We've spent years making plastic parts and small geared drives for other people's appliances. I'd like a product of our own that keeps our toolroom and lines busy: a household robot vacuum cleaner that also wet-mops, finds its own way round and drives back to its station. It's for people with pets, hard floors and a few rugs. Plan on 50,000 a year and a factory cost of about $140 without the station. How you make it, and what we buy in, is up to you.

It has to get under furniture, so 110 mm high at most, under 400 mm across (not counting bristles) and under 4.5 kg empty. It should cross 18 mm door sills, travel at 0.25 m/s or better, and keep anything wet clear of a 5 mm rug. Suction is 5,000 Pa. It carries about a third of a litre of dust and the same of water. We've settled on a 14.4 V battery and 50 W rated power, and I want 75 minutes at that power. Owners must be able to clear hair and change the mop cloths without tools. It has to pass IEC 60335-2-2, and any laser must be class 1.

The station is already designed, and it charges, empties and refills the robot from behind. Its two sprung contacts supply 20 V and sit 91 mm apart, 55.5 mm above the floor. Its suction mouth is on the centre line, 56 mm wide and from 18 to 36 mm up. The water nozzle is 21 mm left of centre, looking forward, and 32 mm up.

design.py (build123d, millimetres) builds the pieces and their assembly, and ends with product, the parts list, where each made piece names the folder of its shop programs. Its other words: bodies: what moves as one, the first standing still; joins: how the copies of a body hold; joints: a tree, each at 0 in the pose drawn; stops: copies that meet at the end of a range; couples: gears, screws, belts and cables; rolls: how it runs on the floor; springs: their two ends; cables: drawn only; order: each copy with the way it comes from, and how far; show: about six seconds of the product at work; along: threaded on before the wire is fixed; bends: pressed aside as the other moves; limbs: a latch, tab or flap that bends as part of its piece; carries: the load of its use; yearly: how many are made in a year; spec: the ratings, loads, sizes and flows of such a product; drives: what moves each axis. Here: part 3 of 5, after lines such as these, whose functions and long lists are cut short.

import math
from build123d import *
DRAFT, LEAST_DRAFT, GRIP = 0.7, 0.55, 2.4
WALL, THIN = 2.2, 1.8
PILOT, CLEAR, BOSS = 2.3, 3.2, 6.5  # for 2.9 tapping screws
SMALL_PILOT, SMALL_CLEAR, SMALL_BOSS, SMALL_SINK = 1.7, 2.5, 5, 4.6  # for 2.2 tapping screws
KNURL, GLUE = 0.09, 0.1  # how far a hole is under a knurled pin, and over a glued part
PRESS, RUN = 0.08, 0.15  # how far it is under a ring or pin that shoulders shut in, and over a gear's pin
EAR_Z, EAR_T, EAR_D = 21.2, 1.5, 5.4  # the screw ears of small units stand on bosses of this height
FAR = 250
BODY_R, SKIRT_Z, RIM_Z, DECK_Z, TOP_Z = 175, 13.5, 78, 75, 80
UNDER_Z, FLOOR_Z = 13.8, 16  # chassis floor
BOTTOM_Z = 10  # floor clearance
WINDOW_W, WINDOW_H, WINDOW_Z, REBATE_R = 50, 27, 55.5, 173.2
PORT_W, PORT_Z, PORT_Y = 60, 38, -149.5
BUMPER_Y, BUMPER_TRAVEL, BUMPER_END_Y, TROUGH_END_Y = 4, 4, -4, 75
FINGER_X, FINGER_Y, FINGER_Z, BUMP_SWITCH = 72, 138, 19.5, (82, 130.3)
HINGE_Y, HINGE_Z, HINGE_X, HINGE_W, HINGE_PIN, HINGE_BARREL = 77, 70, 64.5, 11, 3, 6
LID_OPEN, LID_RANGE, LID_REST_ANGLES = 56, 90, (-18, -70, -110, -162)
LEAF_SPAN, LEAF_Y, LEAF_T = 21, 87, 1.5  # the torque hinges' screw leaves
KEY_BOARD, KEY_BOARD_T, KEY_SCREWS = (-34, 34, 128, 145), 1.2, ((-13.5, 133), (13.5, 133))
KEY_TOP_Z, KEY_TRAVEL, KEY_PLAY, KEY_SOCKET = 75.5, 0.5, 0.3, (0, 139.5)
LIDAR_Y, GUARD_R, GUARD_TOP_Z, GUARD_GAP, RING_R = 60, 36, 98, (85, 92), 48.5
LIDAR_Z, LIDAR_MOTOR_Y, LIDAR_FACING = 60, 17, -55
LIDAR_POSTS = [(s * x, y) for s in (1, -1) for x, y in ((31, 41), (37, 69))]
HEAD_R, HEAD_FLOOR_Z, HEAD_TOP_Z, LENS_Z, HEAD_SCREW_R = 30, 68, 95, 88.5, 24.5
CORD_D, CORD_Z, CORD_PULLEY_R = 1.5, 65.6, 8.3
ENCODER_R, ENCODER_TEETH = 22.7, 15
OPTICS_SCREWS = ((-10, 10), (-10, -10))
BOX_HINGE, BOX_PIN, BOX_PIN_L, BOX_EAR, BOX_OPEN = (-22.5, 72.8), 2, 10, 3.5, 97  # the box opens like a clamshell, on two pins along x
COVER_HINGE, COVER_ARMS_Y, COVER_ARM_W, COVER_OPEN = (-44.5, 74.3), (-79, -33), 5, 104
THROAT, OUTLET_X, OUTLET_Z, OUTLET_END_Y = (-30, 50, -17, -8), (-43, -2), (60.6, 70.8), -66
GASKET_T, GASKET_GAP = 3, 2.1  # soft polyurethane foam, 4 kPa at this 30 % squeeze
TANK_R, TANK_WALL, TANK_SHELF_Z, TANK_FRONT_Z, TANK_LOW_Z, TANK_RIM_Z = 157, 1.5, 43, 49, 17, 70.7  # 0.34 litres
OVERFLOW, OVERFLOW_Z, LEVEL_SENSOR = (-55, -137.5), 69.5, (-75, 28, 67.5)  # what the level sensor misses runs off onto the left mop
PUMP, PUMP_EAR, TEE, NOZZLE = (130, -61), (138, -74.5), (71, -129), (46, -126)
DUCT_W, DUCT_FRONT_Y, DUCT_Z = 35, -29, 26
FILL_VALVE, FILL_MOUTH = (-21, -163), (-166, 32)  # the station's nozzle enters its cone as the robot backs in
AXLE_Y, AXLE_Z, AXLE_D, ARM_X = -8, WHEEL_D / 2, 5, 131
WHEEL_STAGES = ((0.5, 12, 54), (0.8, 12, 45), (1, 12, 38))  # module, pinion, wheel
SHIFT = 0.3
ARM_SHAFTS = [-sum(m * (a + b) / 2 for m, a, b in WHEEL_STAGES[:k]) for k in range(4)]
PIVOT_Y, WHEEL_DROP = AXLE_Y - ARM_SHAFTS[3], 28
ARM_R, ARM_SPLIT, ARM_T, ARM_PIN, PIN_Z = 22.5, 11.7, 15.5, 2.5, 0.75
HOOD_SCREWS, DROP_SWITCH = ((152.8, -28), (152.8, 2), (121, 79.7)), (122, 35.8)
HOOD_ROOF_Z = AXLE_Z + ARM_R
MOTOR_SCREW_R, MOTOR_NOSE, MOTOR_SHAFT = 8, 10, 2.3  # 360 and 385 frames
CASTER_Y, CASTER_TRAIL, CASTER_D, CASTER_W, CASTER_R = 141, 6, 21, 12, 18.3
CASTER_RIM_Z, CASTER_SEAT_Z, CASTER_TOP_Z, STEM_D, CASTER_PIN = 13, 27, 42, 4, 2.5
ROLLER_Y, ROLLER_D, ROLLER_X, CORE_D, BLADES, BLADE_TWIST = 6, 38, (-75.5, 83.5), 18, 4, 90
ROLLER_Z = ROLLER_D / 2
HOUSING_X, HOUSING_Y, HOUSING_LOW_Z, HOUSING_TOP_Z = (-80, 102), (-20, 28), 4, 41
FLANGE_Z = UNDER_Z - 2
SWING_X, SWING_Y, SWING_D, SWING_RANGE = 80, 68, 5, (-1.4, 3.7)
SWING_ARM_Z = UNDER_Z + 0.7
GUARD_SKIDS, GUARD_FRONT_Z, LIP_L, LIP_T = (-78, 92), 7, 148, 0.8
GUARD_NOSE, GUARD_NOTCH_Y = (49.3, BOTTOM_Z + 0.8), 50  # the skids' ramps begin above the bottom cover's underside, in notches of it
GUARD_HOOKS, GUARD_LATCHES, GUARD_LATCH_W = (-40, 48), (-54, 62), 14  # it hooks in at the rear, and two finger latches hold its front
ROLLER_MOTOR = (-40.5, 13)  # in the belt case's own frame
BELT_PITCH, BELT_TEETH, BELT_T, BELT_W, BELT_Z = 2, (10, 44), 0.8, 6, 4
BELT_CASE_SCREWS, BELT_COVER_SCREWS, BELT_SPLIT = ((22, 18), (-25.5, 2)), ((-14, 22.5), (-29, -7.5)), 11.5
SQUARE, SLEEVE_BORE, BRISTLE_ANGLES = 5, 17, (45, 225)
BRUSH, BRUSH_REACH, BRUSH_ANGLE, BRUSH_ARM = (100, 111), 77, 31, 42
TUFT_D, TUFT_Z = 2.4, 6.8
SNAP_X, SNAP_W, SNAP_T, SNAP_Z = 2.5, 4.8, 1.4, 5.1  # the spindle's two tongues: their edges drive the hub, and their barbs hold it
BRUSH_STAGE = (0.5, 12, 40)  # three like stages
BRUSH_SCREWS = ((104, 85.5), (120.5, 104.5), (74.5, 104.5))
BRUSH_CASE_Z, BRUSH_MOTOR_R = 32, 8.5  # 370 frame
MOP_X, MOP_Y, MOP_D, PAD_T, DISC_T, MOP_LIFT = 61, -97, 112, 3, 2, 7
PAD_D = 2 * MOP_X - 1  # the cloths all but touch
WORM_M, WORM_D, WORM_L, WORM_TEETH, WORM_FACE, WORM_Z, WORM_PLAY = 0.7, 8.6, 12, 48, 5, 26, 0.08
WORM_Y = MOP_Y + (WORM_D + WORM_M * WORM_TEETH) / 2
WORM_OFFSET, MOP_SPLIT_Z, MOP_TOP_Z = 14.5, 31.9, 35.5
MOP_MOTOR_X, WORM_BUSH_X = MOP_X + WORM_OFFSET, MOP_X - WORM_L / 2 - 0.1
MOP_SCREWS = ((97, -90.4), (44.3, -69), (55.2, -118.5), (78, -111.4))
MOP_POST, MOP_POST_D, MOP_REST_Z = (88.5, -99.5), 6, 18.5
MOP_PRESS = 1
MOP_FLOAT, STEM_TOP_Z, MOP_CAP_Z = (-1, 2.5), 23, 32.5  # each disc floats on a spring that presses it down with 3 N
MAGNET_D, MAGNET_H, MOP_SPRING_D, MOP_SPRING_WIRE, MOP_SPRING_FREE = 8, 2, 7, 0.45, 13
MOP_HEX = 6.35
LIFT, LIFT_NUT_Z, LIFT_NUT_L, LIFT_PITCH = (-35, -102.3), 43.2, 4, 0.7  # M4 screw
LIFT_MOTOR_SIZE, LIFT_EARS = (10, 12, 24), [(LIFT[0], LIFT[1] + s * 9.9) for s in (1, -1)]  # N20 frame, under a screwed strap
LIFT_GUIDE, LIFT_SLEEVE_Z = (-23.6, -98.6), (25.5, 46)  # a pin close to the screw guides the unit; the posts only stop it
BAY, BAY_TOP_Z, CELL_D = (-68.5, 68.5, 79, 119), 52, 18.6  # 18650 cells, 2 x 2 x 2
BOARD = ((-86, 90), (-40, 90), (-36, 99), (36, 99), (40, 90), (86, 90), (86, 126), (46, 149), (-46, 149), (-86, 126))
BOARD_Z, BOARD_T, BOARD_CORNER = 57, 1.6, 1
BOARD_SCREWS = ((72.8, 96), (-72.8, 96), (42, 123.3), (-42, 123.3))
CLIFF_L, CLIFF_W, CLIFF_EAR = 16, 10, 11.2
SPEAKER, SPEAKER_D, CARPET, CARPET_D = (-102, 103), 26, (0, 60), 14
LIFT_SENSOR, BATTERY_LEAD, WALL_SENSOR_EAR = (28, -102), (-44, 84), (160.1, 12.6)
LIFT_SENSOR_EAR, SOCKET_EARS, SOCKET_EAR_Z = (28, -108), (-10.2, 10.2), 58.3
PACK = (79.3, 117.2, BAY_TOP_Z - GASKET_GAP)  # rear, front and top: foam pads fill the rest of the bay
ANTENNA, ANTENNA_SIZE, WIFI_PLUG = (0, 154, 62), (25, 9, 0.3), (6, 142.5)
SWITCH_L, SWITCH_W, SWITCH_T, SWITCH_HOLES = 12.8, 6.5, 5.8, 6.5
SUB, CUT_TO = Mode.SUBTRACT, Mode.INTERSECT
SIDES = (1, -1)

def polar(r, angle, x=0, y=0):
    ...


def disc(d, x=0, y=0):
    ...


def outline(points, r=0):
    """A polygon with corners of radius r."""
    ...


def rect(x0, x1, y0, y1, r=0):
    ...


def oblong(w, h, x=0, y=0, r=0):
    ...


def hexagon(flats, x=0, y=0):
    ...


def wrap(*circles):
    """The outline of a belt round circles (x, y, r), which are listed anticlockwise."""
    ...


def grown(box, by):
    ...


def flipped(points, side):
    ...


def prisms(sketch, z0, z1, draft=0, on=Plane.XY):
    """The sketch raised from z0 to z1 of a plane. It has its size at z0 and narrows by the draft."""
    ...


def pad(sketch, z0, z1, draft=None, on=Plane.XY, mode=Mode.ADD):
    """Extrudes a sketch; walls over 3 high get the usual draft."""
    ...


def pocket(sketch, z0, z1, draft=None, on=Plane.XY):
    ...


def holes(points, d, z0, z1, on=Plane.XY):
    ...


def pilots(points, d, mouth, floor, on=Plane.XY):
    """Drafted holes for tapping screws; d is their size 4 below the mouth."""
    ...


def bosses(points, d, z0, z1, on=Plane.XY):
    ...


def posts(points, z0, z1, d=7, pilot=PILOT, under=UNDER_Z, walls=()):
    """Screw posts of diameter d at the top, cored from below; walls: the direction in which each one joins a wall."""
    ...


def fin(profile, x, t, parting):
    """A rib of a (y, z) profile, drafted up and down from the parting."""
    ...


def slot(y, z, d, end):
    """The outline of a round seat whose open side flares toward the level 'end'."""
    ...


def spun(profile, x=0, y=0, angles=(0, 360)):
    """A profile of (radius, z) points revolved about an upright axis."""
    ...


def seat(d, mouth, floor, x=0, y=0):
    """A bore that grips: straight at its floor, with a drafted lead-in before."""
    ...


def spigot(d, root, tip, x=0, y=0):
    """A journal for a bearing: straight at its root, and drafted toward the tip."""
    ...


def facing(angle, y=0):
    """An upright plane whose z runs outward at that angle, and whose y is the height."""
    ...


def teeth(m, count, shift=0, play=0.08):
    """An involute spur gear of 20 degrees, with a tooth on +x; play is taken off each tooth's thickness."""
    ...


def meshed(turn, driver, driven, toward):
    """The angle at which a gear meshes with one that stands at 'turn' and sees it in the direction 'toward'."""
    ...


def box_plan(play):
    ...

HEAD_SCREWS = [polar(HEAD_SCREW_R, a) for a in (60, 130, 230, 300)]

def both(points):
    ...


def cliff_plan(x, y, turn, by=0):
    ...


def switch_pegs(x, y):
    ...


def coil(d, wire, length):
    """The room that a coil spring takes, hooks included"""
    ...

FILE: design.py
CLIP_D, CLIP_Z, CLIP_GROOVE, STEM_LOW_Z = 3.2, CASTER_TOP_Z + 0.2, 0.65, CASTER_SEAT_Z - 4.5  # groove for a DIN 6799 clip
CASTER_STEM = [(0, STEM_LOW_Z - 1.2), (3.2, STEM_LOW_Z - 1.2), (3.2, STEM_LOW_Z), (STEM_D / 2, STEM_LOW_Z), (STEM_D / 2, CLIP_Z + 2), (STEM_D / 2 - 0.3, CLIP_Z + 2.3), (0, CLIP_Z + 2.3)]


def make_caster_stem():
    with BuildPart() as stem:
        add(spun(CASTER_STEM))
        pocket(disc(2 * STEM_D) - disc(CLIP_D), CLIP_Z, CLIP_Z + CLIP_GROOVE)
    return stem.part


# ======== Roller unit
def housing_section(by):
    """The housing across the roller, shrunk by 'by': x is forward and y up."""
    (y0, y1), top, lean = HOUSING_Y, HOUSING_TOP_Z - by, 0.015
    r = y1 - ROLLER_Y - by
    body = outline([(y0 + lean * 8, HOUSING_LOW_Z), (y0, FLANGE_Z), (y0 + lean * 30, top), (ROLLER_Y, top), (y1, ROLLER_Z), (y1 + lean * 7, FLANGE_Z), (y1, HOUSING_LOW_Z)])
    if by:
        body = outline([(y0 + by - lean * 12, HOUSING_LOW_Z), (y0 + by + lean * 26, top), (ROLLER_Y, top), (ROLLER_Y + r, ROLLER_Z), (ROLLER_Y + r + lean * 15, HOUSING_LOW_Z)])
    return body + (disc(2 * r, ROLLER_Y, ROLLER_Z) & rect(ROLLER_Y, FAR, ROLLER_Z, FAR))


def belt_frame(x, y):
    """A point of the belt case as (y, z) of the robot."""
    return ROLLER_Y - x, ROLLER_Z + y


def make_roller_housing():
    (x0, x1), (y0, y1), f = HOUSING_X, HOUSING_Y, FLANGE_Z
    (ya, za), (yb, zb) = (belt_frame(*p) for p in BELT_CASE_SCREWS)
    half, low = GUARD_LATCH_W / 2, SWING_ARM_Z
    arm = outline([(y1 - 8, low), (SWING_Y + 4.5, low), (SWING_Y + 4.4, ROLLER_Z + 3), (SWING_Y + 2, ROLLER_Z + 4.5), (y1 - 8, ROLLER_Z + 13)])
    with BuildPart() as housing:
        pad(housing_section(0), x0, x1, 0, Plane.YZ)
        add(prisms(rect(-FAR, x1, -FAR, FAR), f, TOP_Z, DRAFT)[0] + prisms(rect(-FAR, x1, -FAR, FAR), f, 0, DRAFT)[0], mode=CUT_TO)
        pad(rect(x0, x0 + 8, y1 - 1, yb + 2.3), f, zb + 2.3)
        # the right arm and its stub; the belt case is the left one
        add(prisms(arm, SWING_X - 1, SWING_X + 5, 0, Plane.YZ)[0] & prisms(rect(SWING_X, SWING_X + 3.4, 0, FAR), low, 40, LEAST_DRAFT)[0])
        pad(disc(SWING_D, SWING_Y, ROLLER_Z), SWING_X + 1, SWING_X - 5.5, 0, Plane.YZ)
        # ledges for the guard's hooks, and keepers for its latches
        pad([rect(x - 7, x + 7, y0 - 2.2, y0 + 0.5) for x in GUARD_HOOKS], f, f + 2)
        pad([rect(x - half - 3, x + half + 3, y1 - 0.5, y1 + 10.1) - rect(x - half - 0.6, x + half + 0.6, 0, y1 + 7.7) for x in GUARD_LATCHES], f, f + 2)
        add(prisms(housing_section(2), x0 - 1, x1, 0, Plane.YZ)[0] & prisms(rect(-FAR, x1 - 2, -FAR, FAR), HOUSING_LOW_Z, TOP_Z, DRAFT)[0], mode=SUB)
        pocket(rect(ROLLER_X[0] + 1.3, ROLLER_X[1] - 0.3, ROLLER_Y, FAR), HOUSING_LOW_Z, GUARD_FRONT_Z)
        pad(rect(x0, x0 + 7, y0 + 1, ya + 2.2), HOUSING_TOP_Z - 1, za - 2.2)
        pocket(oblong(5.2, 2.4, x0 + 4, y1 + 2.6), f, zb - 2.4)
        pilots([(ya, za), (yb, zb)], SMALL_PILOT, x0, x0 + 6, Plane.YZ)
        pad(rect(*grown(THROAT, 1.2), 2.7), HOUSING_TOP_Z, HOUSING_TOP_Z + 1)
        pocket(rect(*THROAT, 1.5), HOUSING_TOP_Z - 2, HOUSING_TOP_Z + 1)
    return housing.part


def guard_profiles():
    """As (y, z): a rear hook, a finger latch and a skid of the guard."""
    (y0, y1), low, catch, front = HOUSING_Y, HOUSING_LOW_Z, FLANGE_Z + 2.1, GUARD_FRONT_Z
    hook = [(y0 + a, z) for a, z in ((-5, low), (-2.62, low), (-2.5, catch), (-0.7, catch), (-0.75, catch + 1.8), (-4.85, catch + 1.8))]
    latch = [(y1 + a, z) for a, z in ((0.7, front), (2.2, front), (2.35, 20.2), (5.65, 20.2), (5.8, front - 0.5), (7.2, front - 0.5), (7.3, catch), (8.5, catch), (8.5, catch + 0.4),
                                      (7.15, catch + 3), (7.05, 21), (6.4, 21.6), (1.5, 21.6), (0.9, 21))]
    skid = [(y0 - 3, low - 2), (y0, 1), (y1 - 2, 1), GUARD_NOSE, (GUARD_NOSE[0], GUARD_NOSE[1] + 0.7), (y1 + 0.75, 8), (y1 + 0.7, low), (y0 - 3, low)]
    return hook, latch, skid


def make_roller_guard():
    (x0, x1), (y0, y1), low, front = HOUSING_X, HOUSING_Y, HOUSING_LOW_Z, GUARD_FRONT_Z
    (left, right), cap = (ROLLER_X[0] + 3.5, ROLLER_X[1] - 2.5), ROLLER_X[1] + 0.8
    hook, latch, skid = guard_profiles()
    stop = UNDER_Z - (SWING_Y - y0 + 5) * math.sin(math.radians(SWING_RANGE[1])) - 0.03
    with BuildPart() as guard:
        pad(rect(x0 + 0.2, x1, y0 - 5, y1 + 2.2, 2), low, low - 2)
        pocket(rect(left, right, ROLLER_Y - 15.5, FAR, 2), low - 2, low)
        pocket(rect(ROLLER_X[0] - 0.6, ROLLER_X[1] + 0.5, ROLLER_Y - 13, ROLLER_Y + 13), low - 2, low)
        # the front bar stands 5 off the floor and lets crumbs in
        pad([rect(a, a + 2, y1 - 5.5, y1 + 2.2) for a in (left - 2, right)], low, front)
        pad(outline([(y1 - 5.5, front - 2), (y1 - 0.5, front - 2), (y1 + 2.2, front - 1), (y1 + 2.2, front), (y1 - 5.5, front)]), left, right, 0, Plane.YZ)
        pad(rect(x0 + 4, x1 - 4, y0 - 5, y0 - 2.7), low, stop)  # it meets the chassis when the head is up
        for profile, places, width, foot in ((hook, GUARD_HOOKS, 10, low), (latch, GUARD_LATCHES, GUARD_LATCH_W, front - 0.5)):
            for x in places:
                add(prisms(outline(profile), x - width, x + width, 0, Plane.YZ)[0] & prisms(oblong(width, FAR, x, 0), foot, 25, DRAFT)[0])
        pocket([rect(x - 5.6, x + 5.6, y0 - 2.62, y0 - 0.2) for x in GUARD_HOOKS], low - 2, low)
        for x in GUARD_SKIDS:  # they lead rugs and sills under the head
            fin(skid, x, 2.4, low)
        # lugs on both sides of the idle cap
        pad([rect(cap + 2.2, cap + 4, y0 + 7, y1 - 3), rect(cap - 2, cap - 0.2, y0 + 7, y0 + 10.5)], low, low + 3)
    return guard.part


def make_floor_lip():  # stops what the roller flings rearward
    with BuildPart() as lip:
        pad(rect(-LIP_L / 2, LIP_L / 2, 0.2, HOUSING_LOW_Z), 0, LIP_T)
    return lip.part


def pulley_r(count):
    return count * BELT_PITCH / (2 * math.pi) - 0.254  # over the teeth, for GT2 belt


def belt_plan(by=0):
    return wrap((0, 0, pulley_r(BELT_TEETH[1]) + 3.1 - by), (*ROLLER_MOTOR, 15 - by))


ROLLER_MOTOR_SCREWS = [polar(MOTOR_SCREW_R, a, *ROLLER_MOTOR) for a in (72, 252)]


def make_belt_case():
    """Its z runs to the left from the housing's end, x to the rear, y up."""
    (y0, y1) = HOUSING_Y
    with BuildPart() as case:
        pad(belt_plan() + rect(ROLLER_Y - y1 - 0.2, ROLLER_Y - y0, HOUSING_LOW_Z - ROLLER_Z, HOUSING_TOP_Z - ROLLER_Z, 1), 0, 2, 1)
        pad(wrap((ROLLER_Y - SWING_Y, 0, 4.4), (*ROLLER_MOTOR, 12)), 0, 3)  # the head's left arm and stub
        spigot(SWING_D, 0, -5.5, ROLLER_Y - SWING_Y, 0)
        pad(belt_plan() + [disc(SMALL_BOSS + 0.4, *p) for p in BELT_COVER_SCREWS], 0, BELT_SPLIT, 0.8)
        pocket(belt_plan(1.6), BELT_SPLIT, 2, 0.8)
        bosses([(0, 0)], 22.6, 0, -3.4)
        bosses([(0, 0)], 22.6, 2, 3)
        seat(19 - PRESS, 3, -2)
        pocket(disc(16), -2, -4, -5)
        slots = [(ROLLER_MOTOR, MOTOR_NOSE + 0.1)] + [(p, 2.7) for p in ROLLER_MOTOR_SCREWS]  # the motor slides to set the belt's tension
        pocket([wrap(*[(*polar(s * 0.4, 162, *p), d / 2) for s in SIDES]) for p, d in slots], 0, 2)
        holes(BELT_CASE_SCREWS, SMALL_CLEAR, 0, 2)
        pilots(BELT_COVER_SCREWS, SMALL_PILOT, BELT_SPLIT, 3)
    return case.part


def make_belt_cover():
    top = BELT_SPLIT + THIN
    with BuildPart() as cover:
        pad(belt_plan() + [disc(SMALL_BOSS + 0.6, *p) for p in BELT_COVER_SCREWS], BELT_SPLIT, top)
        bosses([(0, 0)], 14.6, top, BELT_SPLIT + 6.4)
        seat(11 - PRESS, BELT_SPLIT, BELT_SPLIT + 5)
        holes([(0, 0)], 8.5, BELT_SPLIT, BELT_SPLIT + 5.4)
        holes(BELT_COVER_SCREWS, SMALL_CLEAR, BELT_SPLIT, top)
    return cover.part


def pulley_plan(count):
    r = pulley_r(count)
    return disc(2 * r) - [wrap((*polar(r - 0.2, 360 * k / count), 0.5), (*polar(r + 1, 360 * k / count), 0.75)) for k in range(count)]


def make_roller_pulley():
    r, top = pulley_r(BELT_TEETH[1]), BELT_Z + BELT_W + 0.3
    with BuildPart() as pulley:
        pad(pulley_plan(BELT_TEETH[1]), BELT_Z - 0.3, top, 0)
        pad(disc(2 * r + 2) - disc(2 * r - 3.6), BELT_Z - 0.3, BELT_Z - 1.3)  # inboard flange; the motor's pulley has the outboard one
        bosses([(0, 0)], 12.4, BELT_Z - 0.3, 3)
        spigot(10 + PRESS, 3, -3)
        pocket(disc(2 * r - 5) - disc(6.6), top, BELT_Z + 2.6)
        bosses([(0, 0)], 6.6, top, BELT_SPLIT)
        spigot(5 + PRESS, BELT_SPLIT, BELT_SPLIT + 5)
        pocket(oblong(SQUARE + 0.3, SQUARE + 0.3), -3, 4.3, LEAST_DRAFT)
        holes([(0, 0)], 1.6, BELT_SPLIT + 5, 6)
    return pulley.part


def make_motor_pulley():
    with BuildPart() as pulley:
        pad(pulley_plan(BELT_TEETH[0]), BELT_Z - 0.3, BELT_Z + BELT_W + 0.2, 0)
        bosses([(0, 0)], 9, BELT_Z + BELT_W + 0.2, BELT_Z + BELT_W + 1.2)
        holes([(0, 0)], MOTOR_SHAFT - KNURL, 0, BELT_SPLIT)
    return pulley.part


def make_roller_belt():
    loop = lambda by: wrap((0, 0, pulley_r(BELT_TEETH[1]) + by), (*ROLLER_MOTOR, pulley_r(BELT_TEETH[0]) + by))
    with BuildPart() as belt:
        pad(loop(BELT_T) - loop(0), BELT_Z, BELT_Z + BELT_W, 0)
    return belt.part


def make_roller_core():
    """A ribbed cross with discs, along x."""
    x0, x1 = ROLLER_X
    r, along = CORE_D / 2, Plane.YZ
    with BuildPart() as core:
        for s in SIDES:
            pad(outline([(0, -1.3), (s * r, -1.1), (s * r, 1.1), (0, 1.3)]), x0 + 1, x1 - 1, 0, along)
            pad(outline([(-1.3, 0), (-1.1, s * r), (1.1, s * r), (1.3, 0)]), x0 + 1, x1 - 1, 0, along)
            for k in range(7):
                x = x0 + 1.2 + k * (x1 - x0 - 2.4) / 6
                pad(rect(x - 1.2, x + 1.2, -r, r), 0, s * r)
        pad(disc(CORE_D), x0 - 1, x1 + 1, 0, along, CUT_TO)
        pad(oblong(SQUARE, SQUARE), x0 + 0.5, HOUSING_X[0] - 3.5, 0, along)
        pad(disc(6.6), x1 - 0.5, x1 + 1.5, 0, along)
        pad(disc(5 + PRESS), x1, x1 + 6.5, 0, along)
    return core.part


def twisted(face, length, angle=BLADE_TWIST):
    return Solid.extrude_linear_with_rotation(face.face(), (0, 0, 0), (0, 0, length), angle)


def bristle_foot():
    """A dovetail, 2.6 deep."""
    r = CORE_D / 2 + 1.4
    return outline([(r, -1.5), (r + 2.6, -0.95), (r + 2.6, 0.95), (r, 1.5)])


def make_roller_sleeve():
    r = CORE_D / 2
    blades = [Rot(0, 0, 360 * k / BLADES) * outline([(r + 1, -1), (ROLLER_D / 2 - 0.02, -0.5), (ROLLER_D / 2 - 0.02, 0.5), (r + 1, 1)]) for k in range(BLADES)]
    with BuildPart() as sleeve:
        ridges = [Rot(0, 0, a) * outline([(r + 1, -3.4), (r + 4, -2.3), (r + 4, 2.3), (r + 1, 3.4)]) for a in BRISTLE_ANGLES]
        add(twisted(disc(CORE_D + 4) + blades + ridges - [Rot(0, 0, a) * bristle_foot() for a in BRISTLE_ANGLES], ROLLER_X[1] - ROLLER_X[0]))
        holes([(0, 0)], SLEEVE_BORE, -1, FAR)  # stretched over the core
    return sleeve.part


def make_bristle_strip():
    root, tip = CORE_D / 2 + 4, ROLLER_D / 2 - 0.1
    with BuildPart() as strip:
        add(twisted(bristle_foot() + outline([(root, -0.95), (tip, -1.5), (tip, 1.5), (root, 0.95)]), ROLLER_X[1] - ROLLER_X[0]))
    return strip.part


def make_idle_cap():
    """Its z runs to the right, x forward and y up."""
    x = ROLLER_X[1] + 0.8
    with BuildPart() as cap:
        pad(housing_section(2.25), x, x + 2, 0)
        bosses([(ROLLER_Y, ROLLER_Z)], 14.6, x + 2, x + 7.4)
        seat(11 - PRESS, x, x + 5.7, ROLLER_Y, ROLLER_Z)
        holes([(ROLLER_Y, ROLLER_Z)], 8.5, x, x + 6.1)
    return cap.part


# ======== Side brush; its drive is drawn about the brush's axis
BRUSH_STEP = BRUSH_STAGE[0] * sum(BRUSH_STAGE[1:]) / 2
BRUSH_SHAFTS = [(0, 0), polar(BRUSH_STEP, 180), polar(BRUSH_STEP, 240), polar(BRUSH_STEP, 300)]  # output, gear, gear, motor
BRUSH_LUGS = [(x - BRUSH[0], y - BRUSH[1]) for x, y in BRUSH_SCREWS]
BRUSH_MOTOR_SCREWS = [(BRUSH_SHAFTS[3][0], BRUSH_SHAFTS[3][1] + s * BRUSH_MOTOR_R) for s in SIDES]
BRUSH_GEAR_Z, BRUSH_RISE = FLOOR_Z + THIN + 0.4, 3.4


def brush_plan(by=0):
    return wrap(*[(*p, r - by) for p, r in zip(BRUSH_SHAFTS, (12.8, 12.8, 12.8, 13.4))])


def make_brush_base():
    top = FLOOR_Z + THIN
    with BuildPart() as base:
        pad(brush_plan() + [disc(SMALL_BOSS + 0.6, *p) for p in BRUSH_LUGS], FLOOR_Z, top)
        bosses([(0, 0)], 11, FLOOR_Z, BOTTOM_Z + 1)
        bosses([(0, 0)], 9.5, top, top + 0.3)
        bosses(BRUSH_SHAFTS[1:2], 4.4, top, top + 0.25)
        bosses(BRUSH_SHAFTS[2:3], 4.4, top, top + 0.25 + BRUSH_RISE)
        holes([(0, 0)], 7.2, BOTTOM_Z, top + 1)
        holes(BRUSH_SHAFTS[1:3], 1.94, FLOOR_Z + PIN_Z, BRUSH_CASE_Z)
        holes(BRUSH_LUGS, SMALL_CLEAR, FLOOR_Z, top)
    return base.part


def make_brush_case():
    low, roof = FLOOR_Z + THIN, BRUSH_CASE_Z - THIN
    with BuildPart() as case:
        pad(brush_plan(), low, BRUSH_CASE_Z, LEAST_DRAFT)
        bosses(BRUSH_LUGS, SMALL_BOSS, low, low + 8)
        pocket(brush_plan(1.6), low, roof, LEAST_DRAFT)
        bosses(BRUSH_SHAFTS[1:2], 4.4, roof, BRUSH_GEAR_Z + 2 * BRUSH_RISE - 0.25)
        bosses(BRUSH_SHAFTS[2:3], 4.4, roof, BRUSH_GEAR_Z + 3 * BRUSH_RISE - 0.25)
        bosses([(0, 0)], 6.4, roof, roof - 1.6)
        holes([(0, 0)], 3.8, low, roof + 0.6)
        holes(BRUSH_SHAFTS[1:3], 1.98, low, roof + 0.6)
        holes(BRUSH_SHAFTS[3:], 6.6, roof, BRUSH_CASE_Z)
        holes(BRUSH_MOTOR_SCREWS, 3.2, roof, BRUSH_CASE_Z)
        pilots(BRUSH_LUGS, SMALL_PILOT, low, low + 8)
    return case.part


def make_brush_gear():
    m, pinion, wheel = BRUSH_STAGE
    with BuildPart() as gear:
        pad(teeth(m, pinion, SHIFT), 0, BRUSH_RISE, 0)
        pad(teeth(m, wheel, -SHIFT), BRUSH_RISE, BRUSH_RISE + 3, 0)
        holes([(0, 0)], 2 + RUN, 0, 10)
    return gear.part


def make_brush_spindle():
    m, _, wheel = BRUSH_STAGE
    with BuildPart() as spindle:
        pad(teeth(m, wheel, -SHIFT), BRUSH_GEAR_Z, BRUSH_GEAR_Z + 3, 0)
        pad(disc(3.8), BRUSH_GEAR_Z + 3, BRUSH_CASE_Z - THIN + 0.3)
        pad(disc(7.04), BRUSH_GEAR_Z, BOTTOM_Z)
        x, tip = SNAP_X, SNAP_Z - 1.3
        tongue = [(x - SNAP_T, BOTTOM_Z), (x, BOTTOM_Z), (x, SNAP_Z + 0.5), (x + 0.6, SNAP_Z - 0.5), (x + 0.6, SNAP_Z - 0.65), (x - 0.1, tip), (x - SNAP_T, tip)]
        tongues = prisms([outline(flipped(tongue, s)) for s in SIDES], -SNAP_W / 2, SNAP_W / 2, 0, Plane.XZ)
        add([t & prisms(disc(7.04), 0, BOTTOM_Z)[0] for t in tongues])  # the barbs are rounded, to pass through the base's bore
        pilots([(0, 0)], SMALL_PILOT, BOTTOM_Z, BRUSH_GEAR_Z + 1)  # cored, for an even wall
    return spindle.part


def tuft_root():
    return prisms(disc(TUFT_D, 0, TUFT_Z), BRUSH_ARM - 8, BRUSH_ARM, 0, Plane.YZ)[0]


def make_brush_hub():  # Shore 55 D, so that its slot carries the torque
    low = 3.6
    with BuildPart() as hub:
        add(spun([(0, low), (8, low), (10, low + 3.2), (9.9, BOTTOM_Z - 0.5), (4.6, BOTTOM_Z - 0.5), (4.6, BOTTOM_Z), (0, BOTTOM_Z)]))
        for angle in range(0, 360, 120):
            pad(Rot(0, 0, angle) * outline([(8, -3), (BRUSH_ARM, -2.4), (BRUSH_ARM, 2.4), (8, 3)]), low + 3.2, low + 5.2)
            pad(Rot(0, 0, angle) * outline([(8, -3), (BRUSH_ARM, -2.4), (BRUSH_ARM, 2.4), (8, 3)]), low + 3.2, low + 1.2)
        pocket(oblong(2 * SNAP_X + 0.6, SNAP_W), BOTTOM_Z, low, 0)  # free of the tongues' faces, so that a jam doesn't squeeze them
        holes([(0, 0)], 8.2, low, SNAP_Z + 0.05)  # room for the barbs
        add([Rot(0, 0, angle) * tuft_root() for angle in range(0, 360, 120)], mode=SUB)
    return hub.part


def make_brush_tuft():
    sections = [(BRUSH_ARM - 8, TUFT_D, TUFT_Z), (BRUSH_ARM + 2, TUFT_D, TUFT_Z), (BRUSH_REACH, 3.6, 1.8)]  # radius, thickness, level
    with BuildPart() as tuft:
        add(Solid.make_loft([Wire.make_circle(d / 2, Plane.YZ.offset(r).shift_origin((r, 0, z))) for r, d, z in sections], ruled=True))
    return tuft.part


def make_felt_seal():
    with BuildPart() as seal:
        pad(disc(13.4) - disc(7.1), 0, 1)
    return seal.part


# ======== Mop unit
MOP_WHEEL_R = WORM_M * (WORM_TEETH / 2 + 1)
FLAT_MOTOR = (20.4, 15.4, 32)  # 180 frame
WORM_ANGLE = math.degrees(math.atan(WORM_M / WORM_D))


def mop_plan(by=0, side=1):
    w = FLAT_MOTOR[0] / 2 + 0.1 + THIN - by
    x0, x1 = WORM_BUSH_X - 8 + by, MOP_MOTOR_X + FLAT_MOTOR[2] + 0.1 + THIN - by
    return disc(2 * (MOP_WHEEL_R + 0.8 + THIN - by), side * MOP_X, MOP_Y) + rect(side * x0, side * x1, WORM_Y - w, WORM_Y + w, 2.3 - by)


def worm_saddles():
    """For the motor's nose and for the bush at the worm's end: from and to which x, and the diameter."""
    return (MOP_MOTOR_X - 1.6, MOP_MOTOR_X, 6.05), (WORM_BUSH_X - 4, WORM_BUSH_X - 1, 5.02)


def make_right_mop_case():
    floor, centre = WORM_Z - FLAT_MOTOR[1] / 2, [(MOP_X, MOP_Y)]
    with BuildPart() as case:
        pad(mop_plan(-0.2), MOP_SPLIT_Z, floor - THIN, LEAST_DRAFT)
        bosses(MOP_SCREWS, SMALL_BOSS + 0.4, MOP_SPLIT_Z, MOP_SPLIT_Z - 7)
        pad(disc(MOP_POST_D + 5, *MOP_POST) + oblong(6, 2.4, MOP_POST[0] - 6, MOP_POST[1]), MOP_SPLIT_Z, MOP_REST_Z)
        pocket(mop_plan(THIN - 0.15), MOP_SPLIT_Z, floor, LEAST_DRAFT)
        for (x0, x1, d), rear in zip(worm_saddles(), (7.5, 4.4)):
            pad(rect(x0, x1, WORM_Y - rear, WORM_Y + 11), floor, MOP_SPLIT_Z, LEAST_DRAFT)
            pocket(slot(WORM_Y, WORM_Z, d, MOP_SPLIT_Z), x0, x1, 0, Plane.YZ)
        bosses(centre, 22.6, floor, 21)
        bosses(centre, 21.4, floor - THIN, BOTTOM_Z + 1.5)
        seat(19 - PRESS, 21, 16, *centre[0])
        pocket(disc(15, *centre[0]), 15, 16, -5)
        seat(17 - PRESS, BOTTOM_Z + 1.5, 15, *centre[0])  # for the lip seal
        pocket(disc(MOP_POST_D + 1.1, *MOP_POST), MOP_REST_Z, MOP_SPLIT_Z, 0.6)
        pilots(MOP_SCREWS, SMALL_PILOT, MOP_SPLIT_Z, MOP_SPLIT_Z - 7)
        pocket(oblong(8, 14, MOP_MOTOR_X + FLAT_MOTOR[2] + 2, WORM_Y), MOP_SPLIT_Z, WORM_Z - 2)  # for the terminals
    return case.part


def make_left_mop_case():
    return mirror(make_right_mop_case(), Plane.YZ)

def make_mop_carrier():
    roof, centres = MOP_TOP_Z - THIN, both([(MOP_X, MOP_Y)])
    lugs = [disc(SMALL_SINK + 2.6, *p) for p in both(MOP_SCREWS)]
    tower, flag, (low, high) = oblong(14.6, 19, *LIFT, 2.3), oblong(10, 14, LIFT_SENSOR[0], LIFT_SENSOR[1] + 3.5, 2), LIFT_SLEEVE_Z
    with BuildPart() as carrier:
        pad(rect(-50, 50, -96.8, WORM_Y + 12) + rect(-46, LIFT[0] + 7.3, LIFT[1] - 9.5, -92) + flag + [mop_plan(-0.2, s) for s in SIDES] + lugs, MOP_SPLIT_Z, MOP_TOP_Z, 1)
        pocket([mop_plan(THIN - 0.15, s) - [disc(SMALL_SINK + 2, *p) for p in flipped(MOP_SCREWS, s)] for s in SIDES] + [oblong(74, 23, 0, -78, 2)], MOP_SPLIT_Z, roof)
        for x0, x1, d in worm_saddles():  # ribs that hold the noses and bushes down
            pad([rect(s * (x0 - 0.2), s * (x1 - 0.1), WORM_Y - 2, WORM_Y + 2) for s in SIDES], roof, WORM_Z + d / 2)
        bosses(centres, 22.4, roof, 29)
        for centre in centres:
            seat(19 - PRESS, 29, 34, *centre)
        pocket([disc(16, *p) for p in centres], 34, MOP_TOP_Z, -5)
        pad(tower, MOP_TOP_Z, LIFT_NUT_Z + 1.6)
        bosses([LIFT], 9.6, LIFT_NUT_Z + 1.6, LIFT_NUT_Z + LIFT_NUT_L)
        # a beam to the far drive, and the sleeve with a bush at each end
        pad(rect(LIFT_GUIDE[0] + 3, 39.5, -96.7, -94.5), MOP_SPLIT_Z, DUCT_Z + MOP_PRESS + 0.5)
        for end in (low, high):
            pad(disc(11.2, *LIFT_GUIDE), MOP_SPLIT_Z, end, LEAST_DRAFT)
        for mouth, floor in ((low, low + 4), (high, high - 4)):
            seat(8 - PRESS, mouth, floor, *LIFT_GUIDE)
        pocket(disc(AXLE_D + 1.8, *LIFT_GUIDE), high - 4, low + 4, 1)
        pocket(oblong(11.2, 15.8, *LIFT, 0.6), MOP_SPLIT_Z, LIFT_NUT_Z)
        holes([LIFT], 5, LIFT_NUT_Z, LIFT_NUT_Z + LIFT_NUT_L)  # for a heat-set M4 insert
        pocket([disc(SMALL_SINK, *p) for p in both(MOP_SCREWS)], MOP_TOP_Z, MOP_TOP_Z - 2, 3)
        holes(both(MOP_SCREWS), SMALL_CLEAR, MOP_SPLIT_Z, MOP_TOP_Z)
    return carrier.part


def worm_wheel_body(rim):
    with BuildPart() as wheel:
        add(rim)
        pocket(disc(2 * MOP_WHEEL_R - 8), WORM_Z + WORM_FACE / 2, WORM_Z)
        pad(disc(12.6), WORM_Z, 21, 2)
        pad(disc(12.6), WORM_Z, 29, 2)
        spigot(10 + PRESS, 21, BOTTOM_Z + 1.5)
        spigot(10 + PRESS, 29, 34)
        pocket(hexagon(MOP_HEX + 0.36), BOTTOM_Z + 1.5, STEM_TOP_Z + MOP_FLOAT[0], LEAST_DRAFT)
        pocket(disc(MAGNET_D + 0.34), 34, STEM_TOP_Z + MOP_FLOAT[0], LEAST_DRAFT)  # the magnet slides here, under its spring
    return wheel.part


def make_worm_wheel():  # helical, at the worm's lead angle
    twist = math.degrees(WORM_FACE * math.tan(math.radians(WORM_ANGLE)) / (WORM_M * WORM_TEETH / 2))
    return worm_wheel_body(Pos(0, 0, WORM_Z - WORM_FACE / 2) * Rot(0, 0, -twist / 2) * twisted(teeth(WORM_M, WORM_TEETH, 0, WORM_PLAY), WORM_FACE, twist))


def make_mop_cap():
    with BuildPart() as cap:
        pad(disc(MAGNET_D + 0.3), MOP_CAP_Z, 34)
        pad(disc(MOP_SPRING_D - 1.4), MOP_CAP_Z, MOP_CAP_Z - 1.2, 10)
    return cap.part


def make_mop_spring():
    return coil(MOP_SPRING_D, MOP_SPRING_WIRE, MOP_CAP_Z - STEM_TOP_Z - MAGNET_H)


def lift_strap_profile():
    """As (y, z) about the lift's axis: outside and inside."""
    half, top = LIFT_MOTOR_SIZE[1] / 2, FLOOR_Z + LIFT_MOTOR_SIZE[2]
    mirrored = lambda side: outline(side + flipped(side[::-1], -1))
    return mirrored([(half + 1.55, EAR_Z), (half + 1.35, top + 1.6)]), mirrored([(half + 0.25, EAR_Z), (half + 0.05, top)])


def make_lift_strap():  # takes the motor's pull and torque
    outside, inside = lift_strap_profile()
    ears = [(0, y - LIFT[1]) for _, y in LIFT_EARS]
    with BuildPart() as strap:
        add(prisms(outside, -6, 6, 0, Plane.YZ)[0] & prisms(oblong(LIFT_MOTOR_SIZE[0], 40), EAR_Z, 50, LEAST_DRAFT)[0])
        pad(oblong(7, 2 * ears[0][1] + EAR_D, r=2), EAR_Z, EAR_Z + EAR_T)
        pocket(inside, -6, 6, 0, Plane.YZ)
        holes([(0, 0)], 4.6, 30, 50)
        holes(ears, SMALL_CLEAR, EAR_Z, EAR_Z + EAR_T)
    return strap.part


WORM_LEAD, WORM_TIP, WORM_ROOT = math.pi * WORM_M, WORM_D + 2 * WORM_M, WORM_D - 2.5 * WORM_M
WORM_GAP = WORM_LEAD / 2 + WORM_PLAY - 2.5 * WORM_M * math.tan(math.radians(20))  # the groove's floor
WORM_BORE = 2.02  # bonded with retaining compound


def make_worm():  # one start, right hand
    flare = (WORM_TIP / 2 + 0.1 - WORM_ROOT / 2) * math.tan(math.radians(20))
    groove = Plane.XZ * outline([(WORM_ROOT / 2, -WORM_GAP / 2), (WORM_TIP / 2 + 0.1, -WORM_GAP / 2 - flare), (WORM_TIP / 2 + 0.1, WORM_GAP / 2 + flare), (WORM_ROOT / 2, WORM_GAP / 2)])
    turn = Solid.sweep(groove, Wire([Edge.make_helix(WORM_LEAD, WORM_LEAD, WORM_D / 2)]), is_frenet=True)
    with BuildPart() as worm:
        pad(Rot(0, 0, 90) * disc(WORM_TIP), -WORM_L / 2, WORM_L / 2, 0)
        for k in range(-4, 4):
            add(Pos(0, 0, k * WORM_LEAD) * turn, mode=SUB)
        holes([(0, 0)], WORM_BORE, -WORM_L, WORM_L)
    return worm.part


def make_mop_stem():
    with BuildPart() as stem:
        pad(hexagon(MOP_HEX), 2.5, STEM_TOP_Z, 0)
    return stem.part


def make_mop_disc():
    r, top, hub = MOP_D / 2, PAD_T + DISC_T, BOTTOM_Z + 1.5 - MOP_FLOAT[1]
    with BuildPart() as plate:
        add(spun([(0, 1), (11.9, 1), (12, PAD_T), (r, PAD_T), (r - 0.1, top - 0.6), (r - 1, top), (r - 8, top + 0.4), (10.2, top + 0.4), (10.1, PAD_T), (5.8, PAD_T), (5.7, hub), (0, hub)]))
        pocket(hexagon(MOP_HEX + 0.2), hub, 2.5, LEAST_DRAFT)
        for r0 in (30.5, 39):  # water drips through to the pad here
            pocket([(disc(2 * r0 + 8) - disc(2 * r0)) & outline([(0, 0), polar(FAR, a + 6), polar(FAR, a + 39)]) for a in range(0, 360, 45)], PAD_T, top + 1, 0)
    return plate.part


def make_mop_pad():
    with BuildPart() as cloth:
        pad(disc(PAD_D) - disc(24.4), 0, PAD_T)
    return cloth.part


# ======== Lidar, drawn about its axis
LIDAR_MOTOR = (0, LIDAR_MOTOR_Y - LIDAR_Y)
LIDAR_MOTOR_SCREWS = [(0, LIDAR_MOTOR[1] + s * MOTOR_SCREW_R) for s in SIDES]


def make_lidar_base():
    z, feet = LIDAR_Z, [(x, y - LIDAR_Y) for x, y in LIDAR_POSTS]
    ring = disc(2 * ENCODER_R + 1.4) - disc(2 * ENCODER_R - 1.4)
    pitch = 360 / ENCODER_TEETH
    with BuildPart() as base:
        pad(wrap((0, 0, HEAD_R + 5), (*LIDAR_MOTOR, 13)) + [disc(9, *p) for p in feet], z - 2, z)
        bosses([(0, 0)], 36, z, z + 6.5)
        seat(32 + GLUE, z + 6.5, z)
        pocket(disc(28), z, z - 0.6, 10)
        pad(disc(7), z - 1, z + 1, 5)
        spigot(6 - GLUE, z + 1, z + 7)
        pad([ring & outline([(0, 0), polar(FAR, k * pitch), polar(FAR, k * pitch + pitch / (2 if k else 4))]) for k in range(ENCODER_TEETH)], z, z + 3)  # the narrow tooth marks zero
        pilots([(0, 0)], 3, z - 2, z + 7)
        holes([LIDAR_MOTOR], 6.6, z - 2, z)
        holes(LIDAR_MOTOR_SCREWS, 2.3, z - 2, z)
        holes(feet, CLEAR, z - 2, z)
    return base.part


def make_lidar_rotor():
    r, z, top = HEAD_R, HEAD_FLOOR_Z, HEAD_FLOOR_Z + THIN
    low = CORD_Z - 2.4
    with BuildPart() as rotor:
        add(spun([(8.12, LIDAR_Z), (9.85, LIDAR_Z), (9.95, z - 1 - GRIP), (9.95, z - 1), (11.5, z - 1), (11.7, z), (r - 1.8, z), (r - 1.6, low), (r + 1.6, low), (r + 1.6, low + 0.9), (r, low + 1.5), (r, z - 1), (r - 0.1, top), (7.6, top), (7.5, z - 1), (8.03, z - 1), (8.03, z - 1 - GRIP)]))
        posts(HEAD_SCREWS, top, HEAD_TOP_Z - 3.6, 5.2, SMALL_PILOT, z)
        bosses(OPTICS_SCREWS, SMALL_BOSS, top, top + 5.2)
        pilots(OPTICS_SCREWS, SMALL_PILOT, top + 5.2, z + 1)
        pocket(oblong(7, 4, -ENCODER_R, 0), z, top)
    return rotor.part


def make_lidar_hood():
    r, low, top = HEAD_R, CORD_Z + 1.2, HEAD_TOP_Z
    with BuildPart() as hood:
        add(spun([(r + 0.4, low), (r + 2, low), (r + 1.7, top - 1), (r + 0.7, top), (0, top), (0, top - 1.5), (r + 0.1, top - 1.5)]))
        bosses(HEAD_SCREWS, SMALL_SINK + 2.8, top - 1.5, top - 3.6)
        holes(HEAD_SCREWS, SMALL_SINK, top, top - 2)
        holes(HEAD_SCREWS, SMALL_CLEAR, top, top - 4)
        pocket([oblong(11, 8.6, 5, LENS_Z, 2.5), disc(6, -10, LENS_Z)], r + 3, r - 6, 0, facing(0))
    return hood.part


def make_lidar_optics():
    z = HEAD_FLOOR_Z + THIN + 5.2
    with BuildPart() as optics:
        pad(rect(-19, 19, -15, 15, 3), z, z + 1.2)
        pad(rect(-4, 10, -15, 15, 1), z + 1.2, LENS_Z + 4, 0)
        pad([disc(8, 5, LENS_Z), disc(5.5, -10, LENS_Z)], 10, 26, 0, facing(0))
        holes(OPTICS_SCREWS, SMALL_CLEAR, z, z + 1.2)
    return optics.part


def make_lidar_fork():
    with BuildPart() as fork:
        pad(oblong(7, 4, -ENCODER_R, 0), LIDAR_Z + 1, HEAD_FLOOR_Z + THIN, 0)
        pocket(oblong(3, 6, -ENCODER_R, 0), LIDAR_Z, LIDAR_Z + 4.5, 0)
    return fork.part


def make_lidar_pulley():
    r = CORD_PULLEY_R
    with BuildPart() as pulley:
        add(spun([(1 - KNURL / 2, -2), (r + 1.5, -2), (r + 1.5, -1.4), (r, -0.6), (r, 0.6), (r + 1.5, 1.4), (r + 1.5, 2), (r - 1.5, 2), (r - 1.6, 0), (2.7, 0), (2.6, 2), (1 - KNURL / 2, 2)]))
    return pulley.part


def make_lidar_belt():
    path = wrap((0, 0, HEAD_R + CORD_D / 2), (*LIDAR_MOTOR, CORD_PULLEY_R + CORD_D / 2)).outer_wire()
    with BuildPart() as belt:
        add(Solid.sweep(Face(Wire.make_circle(CORD_D / 2, Plane(path @ 0, z_dir=path % 0))), path))
    return belt.part


# ======== Circuit boards, bare
def make_main_board():
    with BuildPart() as board:
        pad(outline(BOARD, BOARD_CORNER), 0, BOARD_T)
        holes(BOARD_SCREWS, CLEAR, 0, BOARD_T)
    return board.part


def make_button_board():
    with BuildPart() as board:
        pad(rect(*KEY_BOARD, BOARD_CORNER), 0, KEY_BOARD_T)
        holes(KEY_SCREWS, SMALL_CLEAR, 0, KEY_BOARD_T)
    return board.part


def ring(outside, bore, height, z=0):
    with BuildPart() as part:
        pad(disc(outside) - disc(bore), z, z + height, 0)
    return part.part


def rod(d, z0, z1, lead=0.2):
    with BuildPart() as part:
        add(spun([(0, z0), (d / 2 - lead, z0), (d / 2, z0 + lead), (d / 2, z1 - lead), (d / 2 - lead, z1), (0, z1)]))
    return part.part


def pan_screw(d, length, head_d, head_h, point):
    """A cross-recessed pan head on z = 0, with the shank toward -z."""
    with BuildPart() as screw:
        add(spun([(0, -length), (d / 2 - point / 2, -length), (d / 2, point - length), (d / 2, 0), (head_d / 2, 0), (head_d / 2, 0.55 * head_h), (0.33 * head_d, head_h), (0, head_h)]))
        pocket(oblong(d, d / 4) + oblong(d / 4, d), head_h, 0.35 * head_h)
    return screw.part


def can_motor(d, length, nose_d, screw_d, encoder=0, shaft=2, screw_r=MOTOR_SCREW_R):
    """A round motor with its front face on z = 0 and two tapped holes on y."""
    with BuildPart() as can:
        add(spun([(shaft / 2 + 0.03, 2), (nose_d / 2, 2), (nose_d / 2, 0), (d / 2 - 0.5, 0), (d / 2, -0.5), (d / 2, -length), (0, -length), (0, 1.5 - length), (shaft / 2 + 0.03, 1.5 - length)]))
        holes([(0, s * screw_r) for s in SIDES], screw_d, 0, -3.5)
        if encoder:
            pad(disc(d - 3), -length, -length - encoder, 0)
        else:
            pad([oblong(0.6, 2.5, s * (d / 2 - 3), 0) for s in SIDES], -length, -length - 2.5)
    return can.part


def make_wheel_motor():
    return can_motor(27.7, 30, MOTOR_NOSE, 2.5, encoder=5, shaft=MOTOR_SHAFT)


def make_roller_motor():
    return can_motor(27.7, 38, MOTOR_NOSE, 2.5, shaft=MOTOR_SHAFT)


def make_brush_motor():
    return can_motor(24.4, 30.8, 6.5, 3, screw_r=BRUSH_MOTOR_R)


def make_lidar_motor():
    return can_motor(24.4, 12.3, 6.5, 2)


def make_mop_motor():
    w, h, length = FLAT_MOTOR
    with BuildPart() as can:
        pad(disc(w) & oblong(w, h), 0, -length, 0)
        bosses([(0, 0)], 6, 0, 1.6)
        pad([oblong(0.6, 2, s * 5, 0) for s in SIDES], -length, -length - 2.5)
        holes([(0, 0)], 2.06, 2, 1.5 - length)
    return can.part


def make_lift_motor():
    with BuildPart() as can:
        pad(oblong(*LIFT_MOTOR_SIZE[:2]), 0, LIFT_MOTOR_SIZE[2], 0)
        holes([(0, 0)], 3.06, 24, 16)
    return can.part


def make_lift_screw():
    with BuildPart() as screw:
        add(spun([(0, 16.2), (1.5, 16.2), (1.5, 24.2), (2, 24.2), (2, 39.6), (1.6, 40), (0, 40)]))
        pocket(oblong(0.8, 6), 40, 38.8)  # a driver turns it by this slot, and draws the mop unit down as that is fitted
    return screw.part


def make_hinge_leaf():
    """The fixed part of a torque hinge: its pin, and the leaf that is screwed to the deck."""
    half, front = LEAF_SPAN / 2, LEAF_Y - HINGE_Y
    with BuildPart() as leaf:
        pad(rect(-half - 3.8, half + 3.8, -2.5, front + 4.3, 2) - rect(-HINGE_W / 2 - 0.8, FAR, -10, 5.5), 0, LEAF_T)
        pad(disc(HINGE_PIN), -12, 12, 0, Plane.YZ)
        holes([(s * half, front) for s in SIDES], CLEAR, 0, LEAF_T)
    return leaf.part


def ear(x, y, z, root=(0, 0)):
    """A screw ear that reaches out from a unit's body."""
    pad(wrap((x, y, EAR_D / 2), (*root, EAR_D / 2 + 0.1)), z, z + EAR_T)
    holes([(x, y)], SMALL_CLEAR, z, z + EAR_T)


def make_battery_socket():
    with BuildPart() as socket:
        pad(oblong(14, 6), 0, SOCKET_EAR_Z - BAY_TOP_Z + EAR_T, 0)
        for x in SOCKET_EARS:
            ear(x, 0, SOCKET_EAR_Z - BAY_TOP_Z)
    return socket.part


def make_worm_bush():
    """Its flange, on z = 0, takes the worm's thrust."""
    with BuildPart() as bush:
        add(spun([(1.02, 0), (3.5, 0), (3.5, 1), (2.5, 1), (2.5, 4), (1.02, 4)]))
    return bush.part


def make_e_clip():
    with BuildPart() as clip:
        pad(disc(7) - disc(3.2) - outline([(0, -1.3), (4, -2), (4, 2), (0, 1.3)]), 0, 0.6)
    return clip.part


def make_switch():
    with BuildPart() as switch:
        pad(oblong(SWITCH_L, SWITCH_W), 0, SWITCH_T, 0)
        pad([oblong(0.9, 3, x, -SWITCH_W / 2 - 1.4) for x in (-5, 0, 5)], 2.6, 3.2)
        holes(switch_pegs(0, 0), 2 + GLUE, 0, SWITCH_T)
    return switch.part


def make_switch_lever():
    x, y = SWITCH_L / 2, SWITCH_W / 2
    with BuildPart() as lever:
        pad(outline([(-x, y), (1.5 - x, y), (12, y + 2.7), (12, y + 3), (1.5 - x, y + 0.3), (-x, y + 0.3)]), 1, SWITCH_T - 1, 0)
    return lever.part


def make_tact_switch():
    with BuildPart() as switch:
        pad(oblong(6, 6), 0, 3)
        holes([(0, 0)], 3.6, 3, 2 - KEY_TRAVEL)
    return switch.part


def make_cliff_sensor():
    with BuildPart() as sensor:
        pad(cliff_plan(0, 0, 0), 0, 10, 0)
        pad(oblong(9, 4), 10, 13)
        ear(-CLIFF_EAR, 0, EAR_Z - FLOOR_Z)
        holes([(s * 3.5, 0) for s in SIDES], 5, 0, 1.5)
    return sensor.part


def make_wall_sensor():
    """It looks along +z, with y up."""
    with BuildPart() as sensor:
        pad(oblong(19.3, 22, r=1), 155, 166, 0)
        pad([disc(7, 0, s * 5) for s in SIDES], 166, 167)
        r, aside = WALL_SENSOR_EAR
        pad(wrap((aside, -r, EAR_D / 2), (0, -r, 3)) - disc(SMALL_CLEAR, aside, -r), -11, EAR_T - 11, 0, Plane((0, 0, 0), x_dir=(1, 0, 0), z_dir=(0, 1, 0)))
    return sensor.part


def make_receiver():
    """A board with two infrared receivers, at the rear of the side wall."""
    with BuildPart() as receiver:
        pad(oblong(WINDOW_W - 4, WINDOW_H - 4, 0, WINDOW_Z, 2), 168, 170.6, 0, facing(-90))
        pad([oblong(6, 7, s * 9, WINDOW_Z) for s in SIDES], 170.6, 171.8, 0, facing(-90))
    return receiver.part


def make_lift_sensor():
    with BuildPart() as sensor:
        pad(oblong(8, 6), 0, 13, 0)
        ear(0, LIFT_SENSOR_EAR[1] - LIFT_SENSOR[1], EAR_Z - FLOOR_Z)
    return sensor.part


def make_speaker():
    with BuildPart() as speaker:
        add(spun([(0, 3), (SPEAKER_D / 2 - 2, 0), (SPEAKER_D / 2, 0), (SPEAKER_D / 2, 4), (8, 6), (8, 10), (0, 10)]))
    return speaker.part


def make_pump():
    with BuildPart() as pump:
        pad(oblong(36, 20, r=2), 0, EAR_Z - FLOOR_Z + EAR_T, 0)
        pad(oblong(15, 20, -10.5, 0, 2), 5, 16, 0)
        pad(disc(15.5, 0, 8.3), -3, 18, 0, Plane.YZ)
        pad(disc(3.2, 5, 9), -18, -22, 0, Plane.YZ)
        pad(disc(3.2, -11, 11), 10, 14, 0, Plane.XZ)
        x, y = PUMP_EAR[0] - PUMP[0], PUMP_EAR[1] - PUMP[1]
        ear(x, y, EAR_Z - FLOOR_Z, (x, 0))
    return pump.part


def make_tee():
    with BuildPart() as tee:
        pad(oblong(6, 6), 0, 8, 0)
        pad(disc(3.2, 0, 5.5), -8, 8, 0, Plane.YZ)
        pad(disc(3.2), 8, 13, 0)
    return tee.part


def make_fill_valve():
    """An elbow under the port's roof, backed by the port's wall; its rubber cone faces the station."""
    (x, y), (mouth, level), roof = FILL_VALVE, FILL_MOUTH, PORT_Z - 2
    with BuildPart() as valve:
        pad(rect(x - 4, x + 4, mouth, PORT_Y - 2.2), level - 4, roof, 0)
        add(spun([(0, roof), (2.5, roof), (2.5, PORT_Z), (1.7, PORT_Z), (1.6, PORT_Z + 5), (0, PORT_Z + 5)], x, y))
        pocket(disc(6.4, x, level), -mouth, -mouth - 2, 40, Plane.XZ)
        holes([(x, level)], 3, -mouth, -mouth - 6, Plane.XZ)
        holes([FILL_VALVE], 1.4, level, PORT_Z + 5)
    return valve.part


def make_relief_valve():
    with BuildPart() as valve:
        add(spun([(0.7, -11), (1.6, -11), (1.7, -7), (3.2, -7), (3.2, 0), (1.5, 0), (1.45, 4), (0.7, 4)]))
    return valve.part


def plate(w, h, t):
    with BuildPart() as part:
        pad(oblong(w, h, r=1), 0, t, 0)
    return part.part


def make_battery_pad():
    return plate(110, 16, GASKET_T)


def make_battery():
    (x0, x1), (y0, y1, top) = BAY[:2], PACK
    with BuildPart() as pack:
        pad(rect(y0, y1, BOTTOM_Z + THIN, top, CELL_D / 2), x0 + 0.5, x1 - 0.5, 0, Plane.YZ)
        pad(oblong(13, 5, *BATTERY_LEAD), BAY_TOP_Z - 8, BAY_TOP_Z, 0)  # its blade plug
    return pack.part


# ======== Places
def at(point, z):
    return Pos(*point, z)


def from_below(point, z):
    return Pos(*point, z) * Rot(180, 0, 0)


ARMS = [Plane((s * ARM_X, PIVOT_Y, AXLE_Z), x_dir=(0, 1, 0), z_dir=(s, 0, 0)).location for s in SIDES]
WHEEL_TURNS = [0]
for _, driver, driven in WHEEL_STAGES:
    WHEEL_TURNS.append(meshed(WHEEL_TURNS[-1], driver, driven, 180))
ARM_GEARS = [[arm * Pos(x, 0, 0) * Rot(0, 0, turn) for arm in ARMS] for x, turn in zip(ARM_SHAFTS, WHEEL_TURNS)]
AXLES = [arm * Pos(ARM_SHAFTS[3], 0, 0) for arm in ARMS]
BELT = Plane((HOUSING_X[0], ROLLER_Y, ROLLER_Z), x_dir=(0, -1, 0), z_dir=(-1, 0, 0)).location
ROLLER = Plane((ROLLER_X[0], ROLLER_Y, ROLLER_Z), x_dir=(0, 1, 0), z_dir=(1, 0, 0)).location
BRUSH_DRIVE, TURRET = at(BRUSH, 0), Pos(0, LIDAR_Y, 0)
BRUSH_TURNS = [0]
for toward in (180, 120, 0):  # from the motor to the brush
    BRUSH_TURNS.append(meshed(BRUSH_TURNS[-1], *BRUSH_STAGE[1:], toward))
BRUSH_HUB = BRUSH_DRIVE * Rot(0, 0, BRUSH_ANGLE)
BRUSH_TURNS = [turn + (BRUSH_ANGLE - BRUSH_TURNS[3]) * (-BRUSH_STAGE[2] / BRUSH_STAGE[1]) ** (3 - k) for k, turn in enumerate(BRUSH_TURNS)]
HEAD = TURRET * Rot(0, 0, LIDAR_FACING)
MOPS = [Pos(s * MOP_X, MOP_Y, 0) for s in SIDES]
MOP_MOTORS = [Plane((s * MOP_MOTOR_X, WORM_Y, WORM_Z), x_dir=(0, -1, 0), z_dir=(-s, 0, 0)).location for s in SIDES]
OPEN = Pos(0, HINGE_Y, HINGE_Z) * Rot(-LID_OPEN, 0, 0) * Pos(0, -HINGE_Y, -HINGE_Z)
CASTER = Pos(0, CASTER_Y, 0)
BOX_PINS = [Pos(x, *BOX_HINGE) * Rot(0, s * 90, 0) for x, s in zip(box_plan(0.4), SIDES)] + [Pos(COVER_HINGE[0], y + BOX_PIN_L / 2, COVER_HINGE[1]) * Rot(90, 0, 0) for y in COVER_ARMS_Y]
LEVEL = Pos(LEVEL_SENSOR[0], LEVEL_SENSOR[1], TANK_RIM_Z) * Rot(0, 90 + DRAFT, 0) * Pos(TANK_RIM_Z - LEVEL_SENSOR[2], 0, 0)
AERIAL = Pos(0, ANTENNA[1], 68) * Rot(90 - LEAST_DRAFT, 0, 0) * Pos(0, ANTENNA[2] - 68, 0)
FRONT = Pos(0, BUMPER_Y, 0) * Rot(0, 0, 180)
SWITCHES = [at(DROP_SWITCH, HOOD_ROOF_Z + WALL), at(flipped([DROP_SWITCH], -1)[0], HOOD_ROOF_Z + WALL + SWITCH_T) * Rot(0, 180, 0),
            at(BUMP_SWITCH, FLOOR_Z + SWITCH_T) * Rot(0, 180, 0), at(flipped([BUMP_SWITCH], -1)[0], FLOOR_Z)]
BEARING_INNER = {"6800": 12.9, "6804": 23.8, "685": 6.9}
BEARING_SIZE = {"6800": (10, 19, 5), "6804": (20, 32, 7), "685": (5, 11, 5)}
BEARINGS = {"6800": [m * Pos(0, 0, z) for m in MOPS for z in (16, 29)] + [BELT * Pos(0, 0, -2)],
            "6804": [TURRET * Pos(0, 0, LIDAR_Z)],
            "685": [BELT * Pos(0, 0, BELT_SPLIT), ROLLER * Pos(0, 0, ROLLER_X[1] - ROLLER_X[0] + 1.5)]}
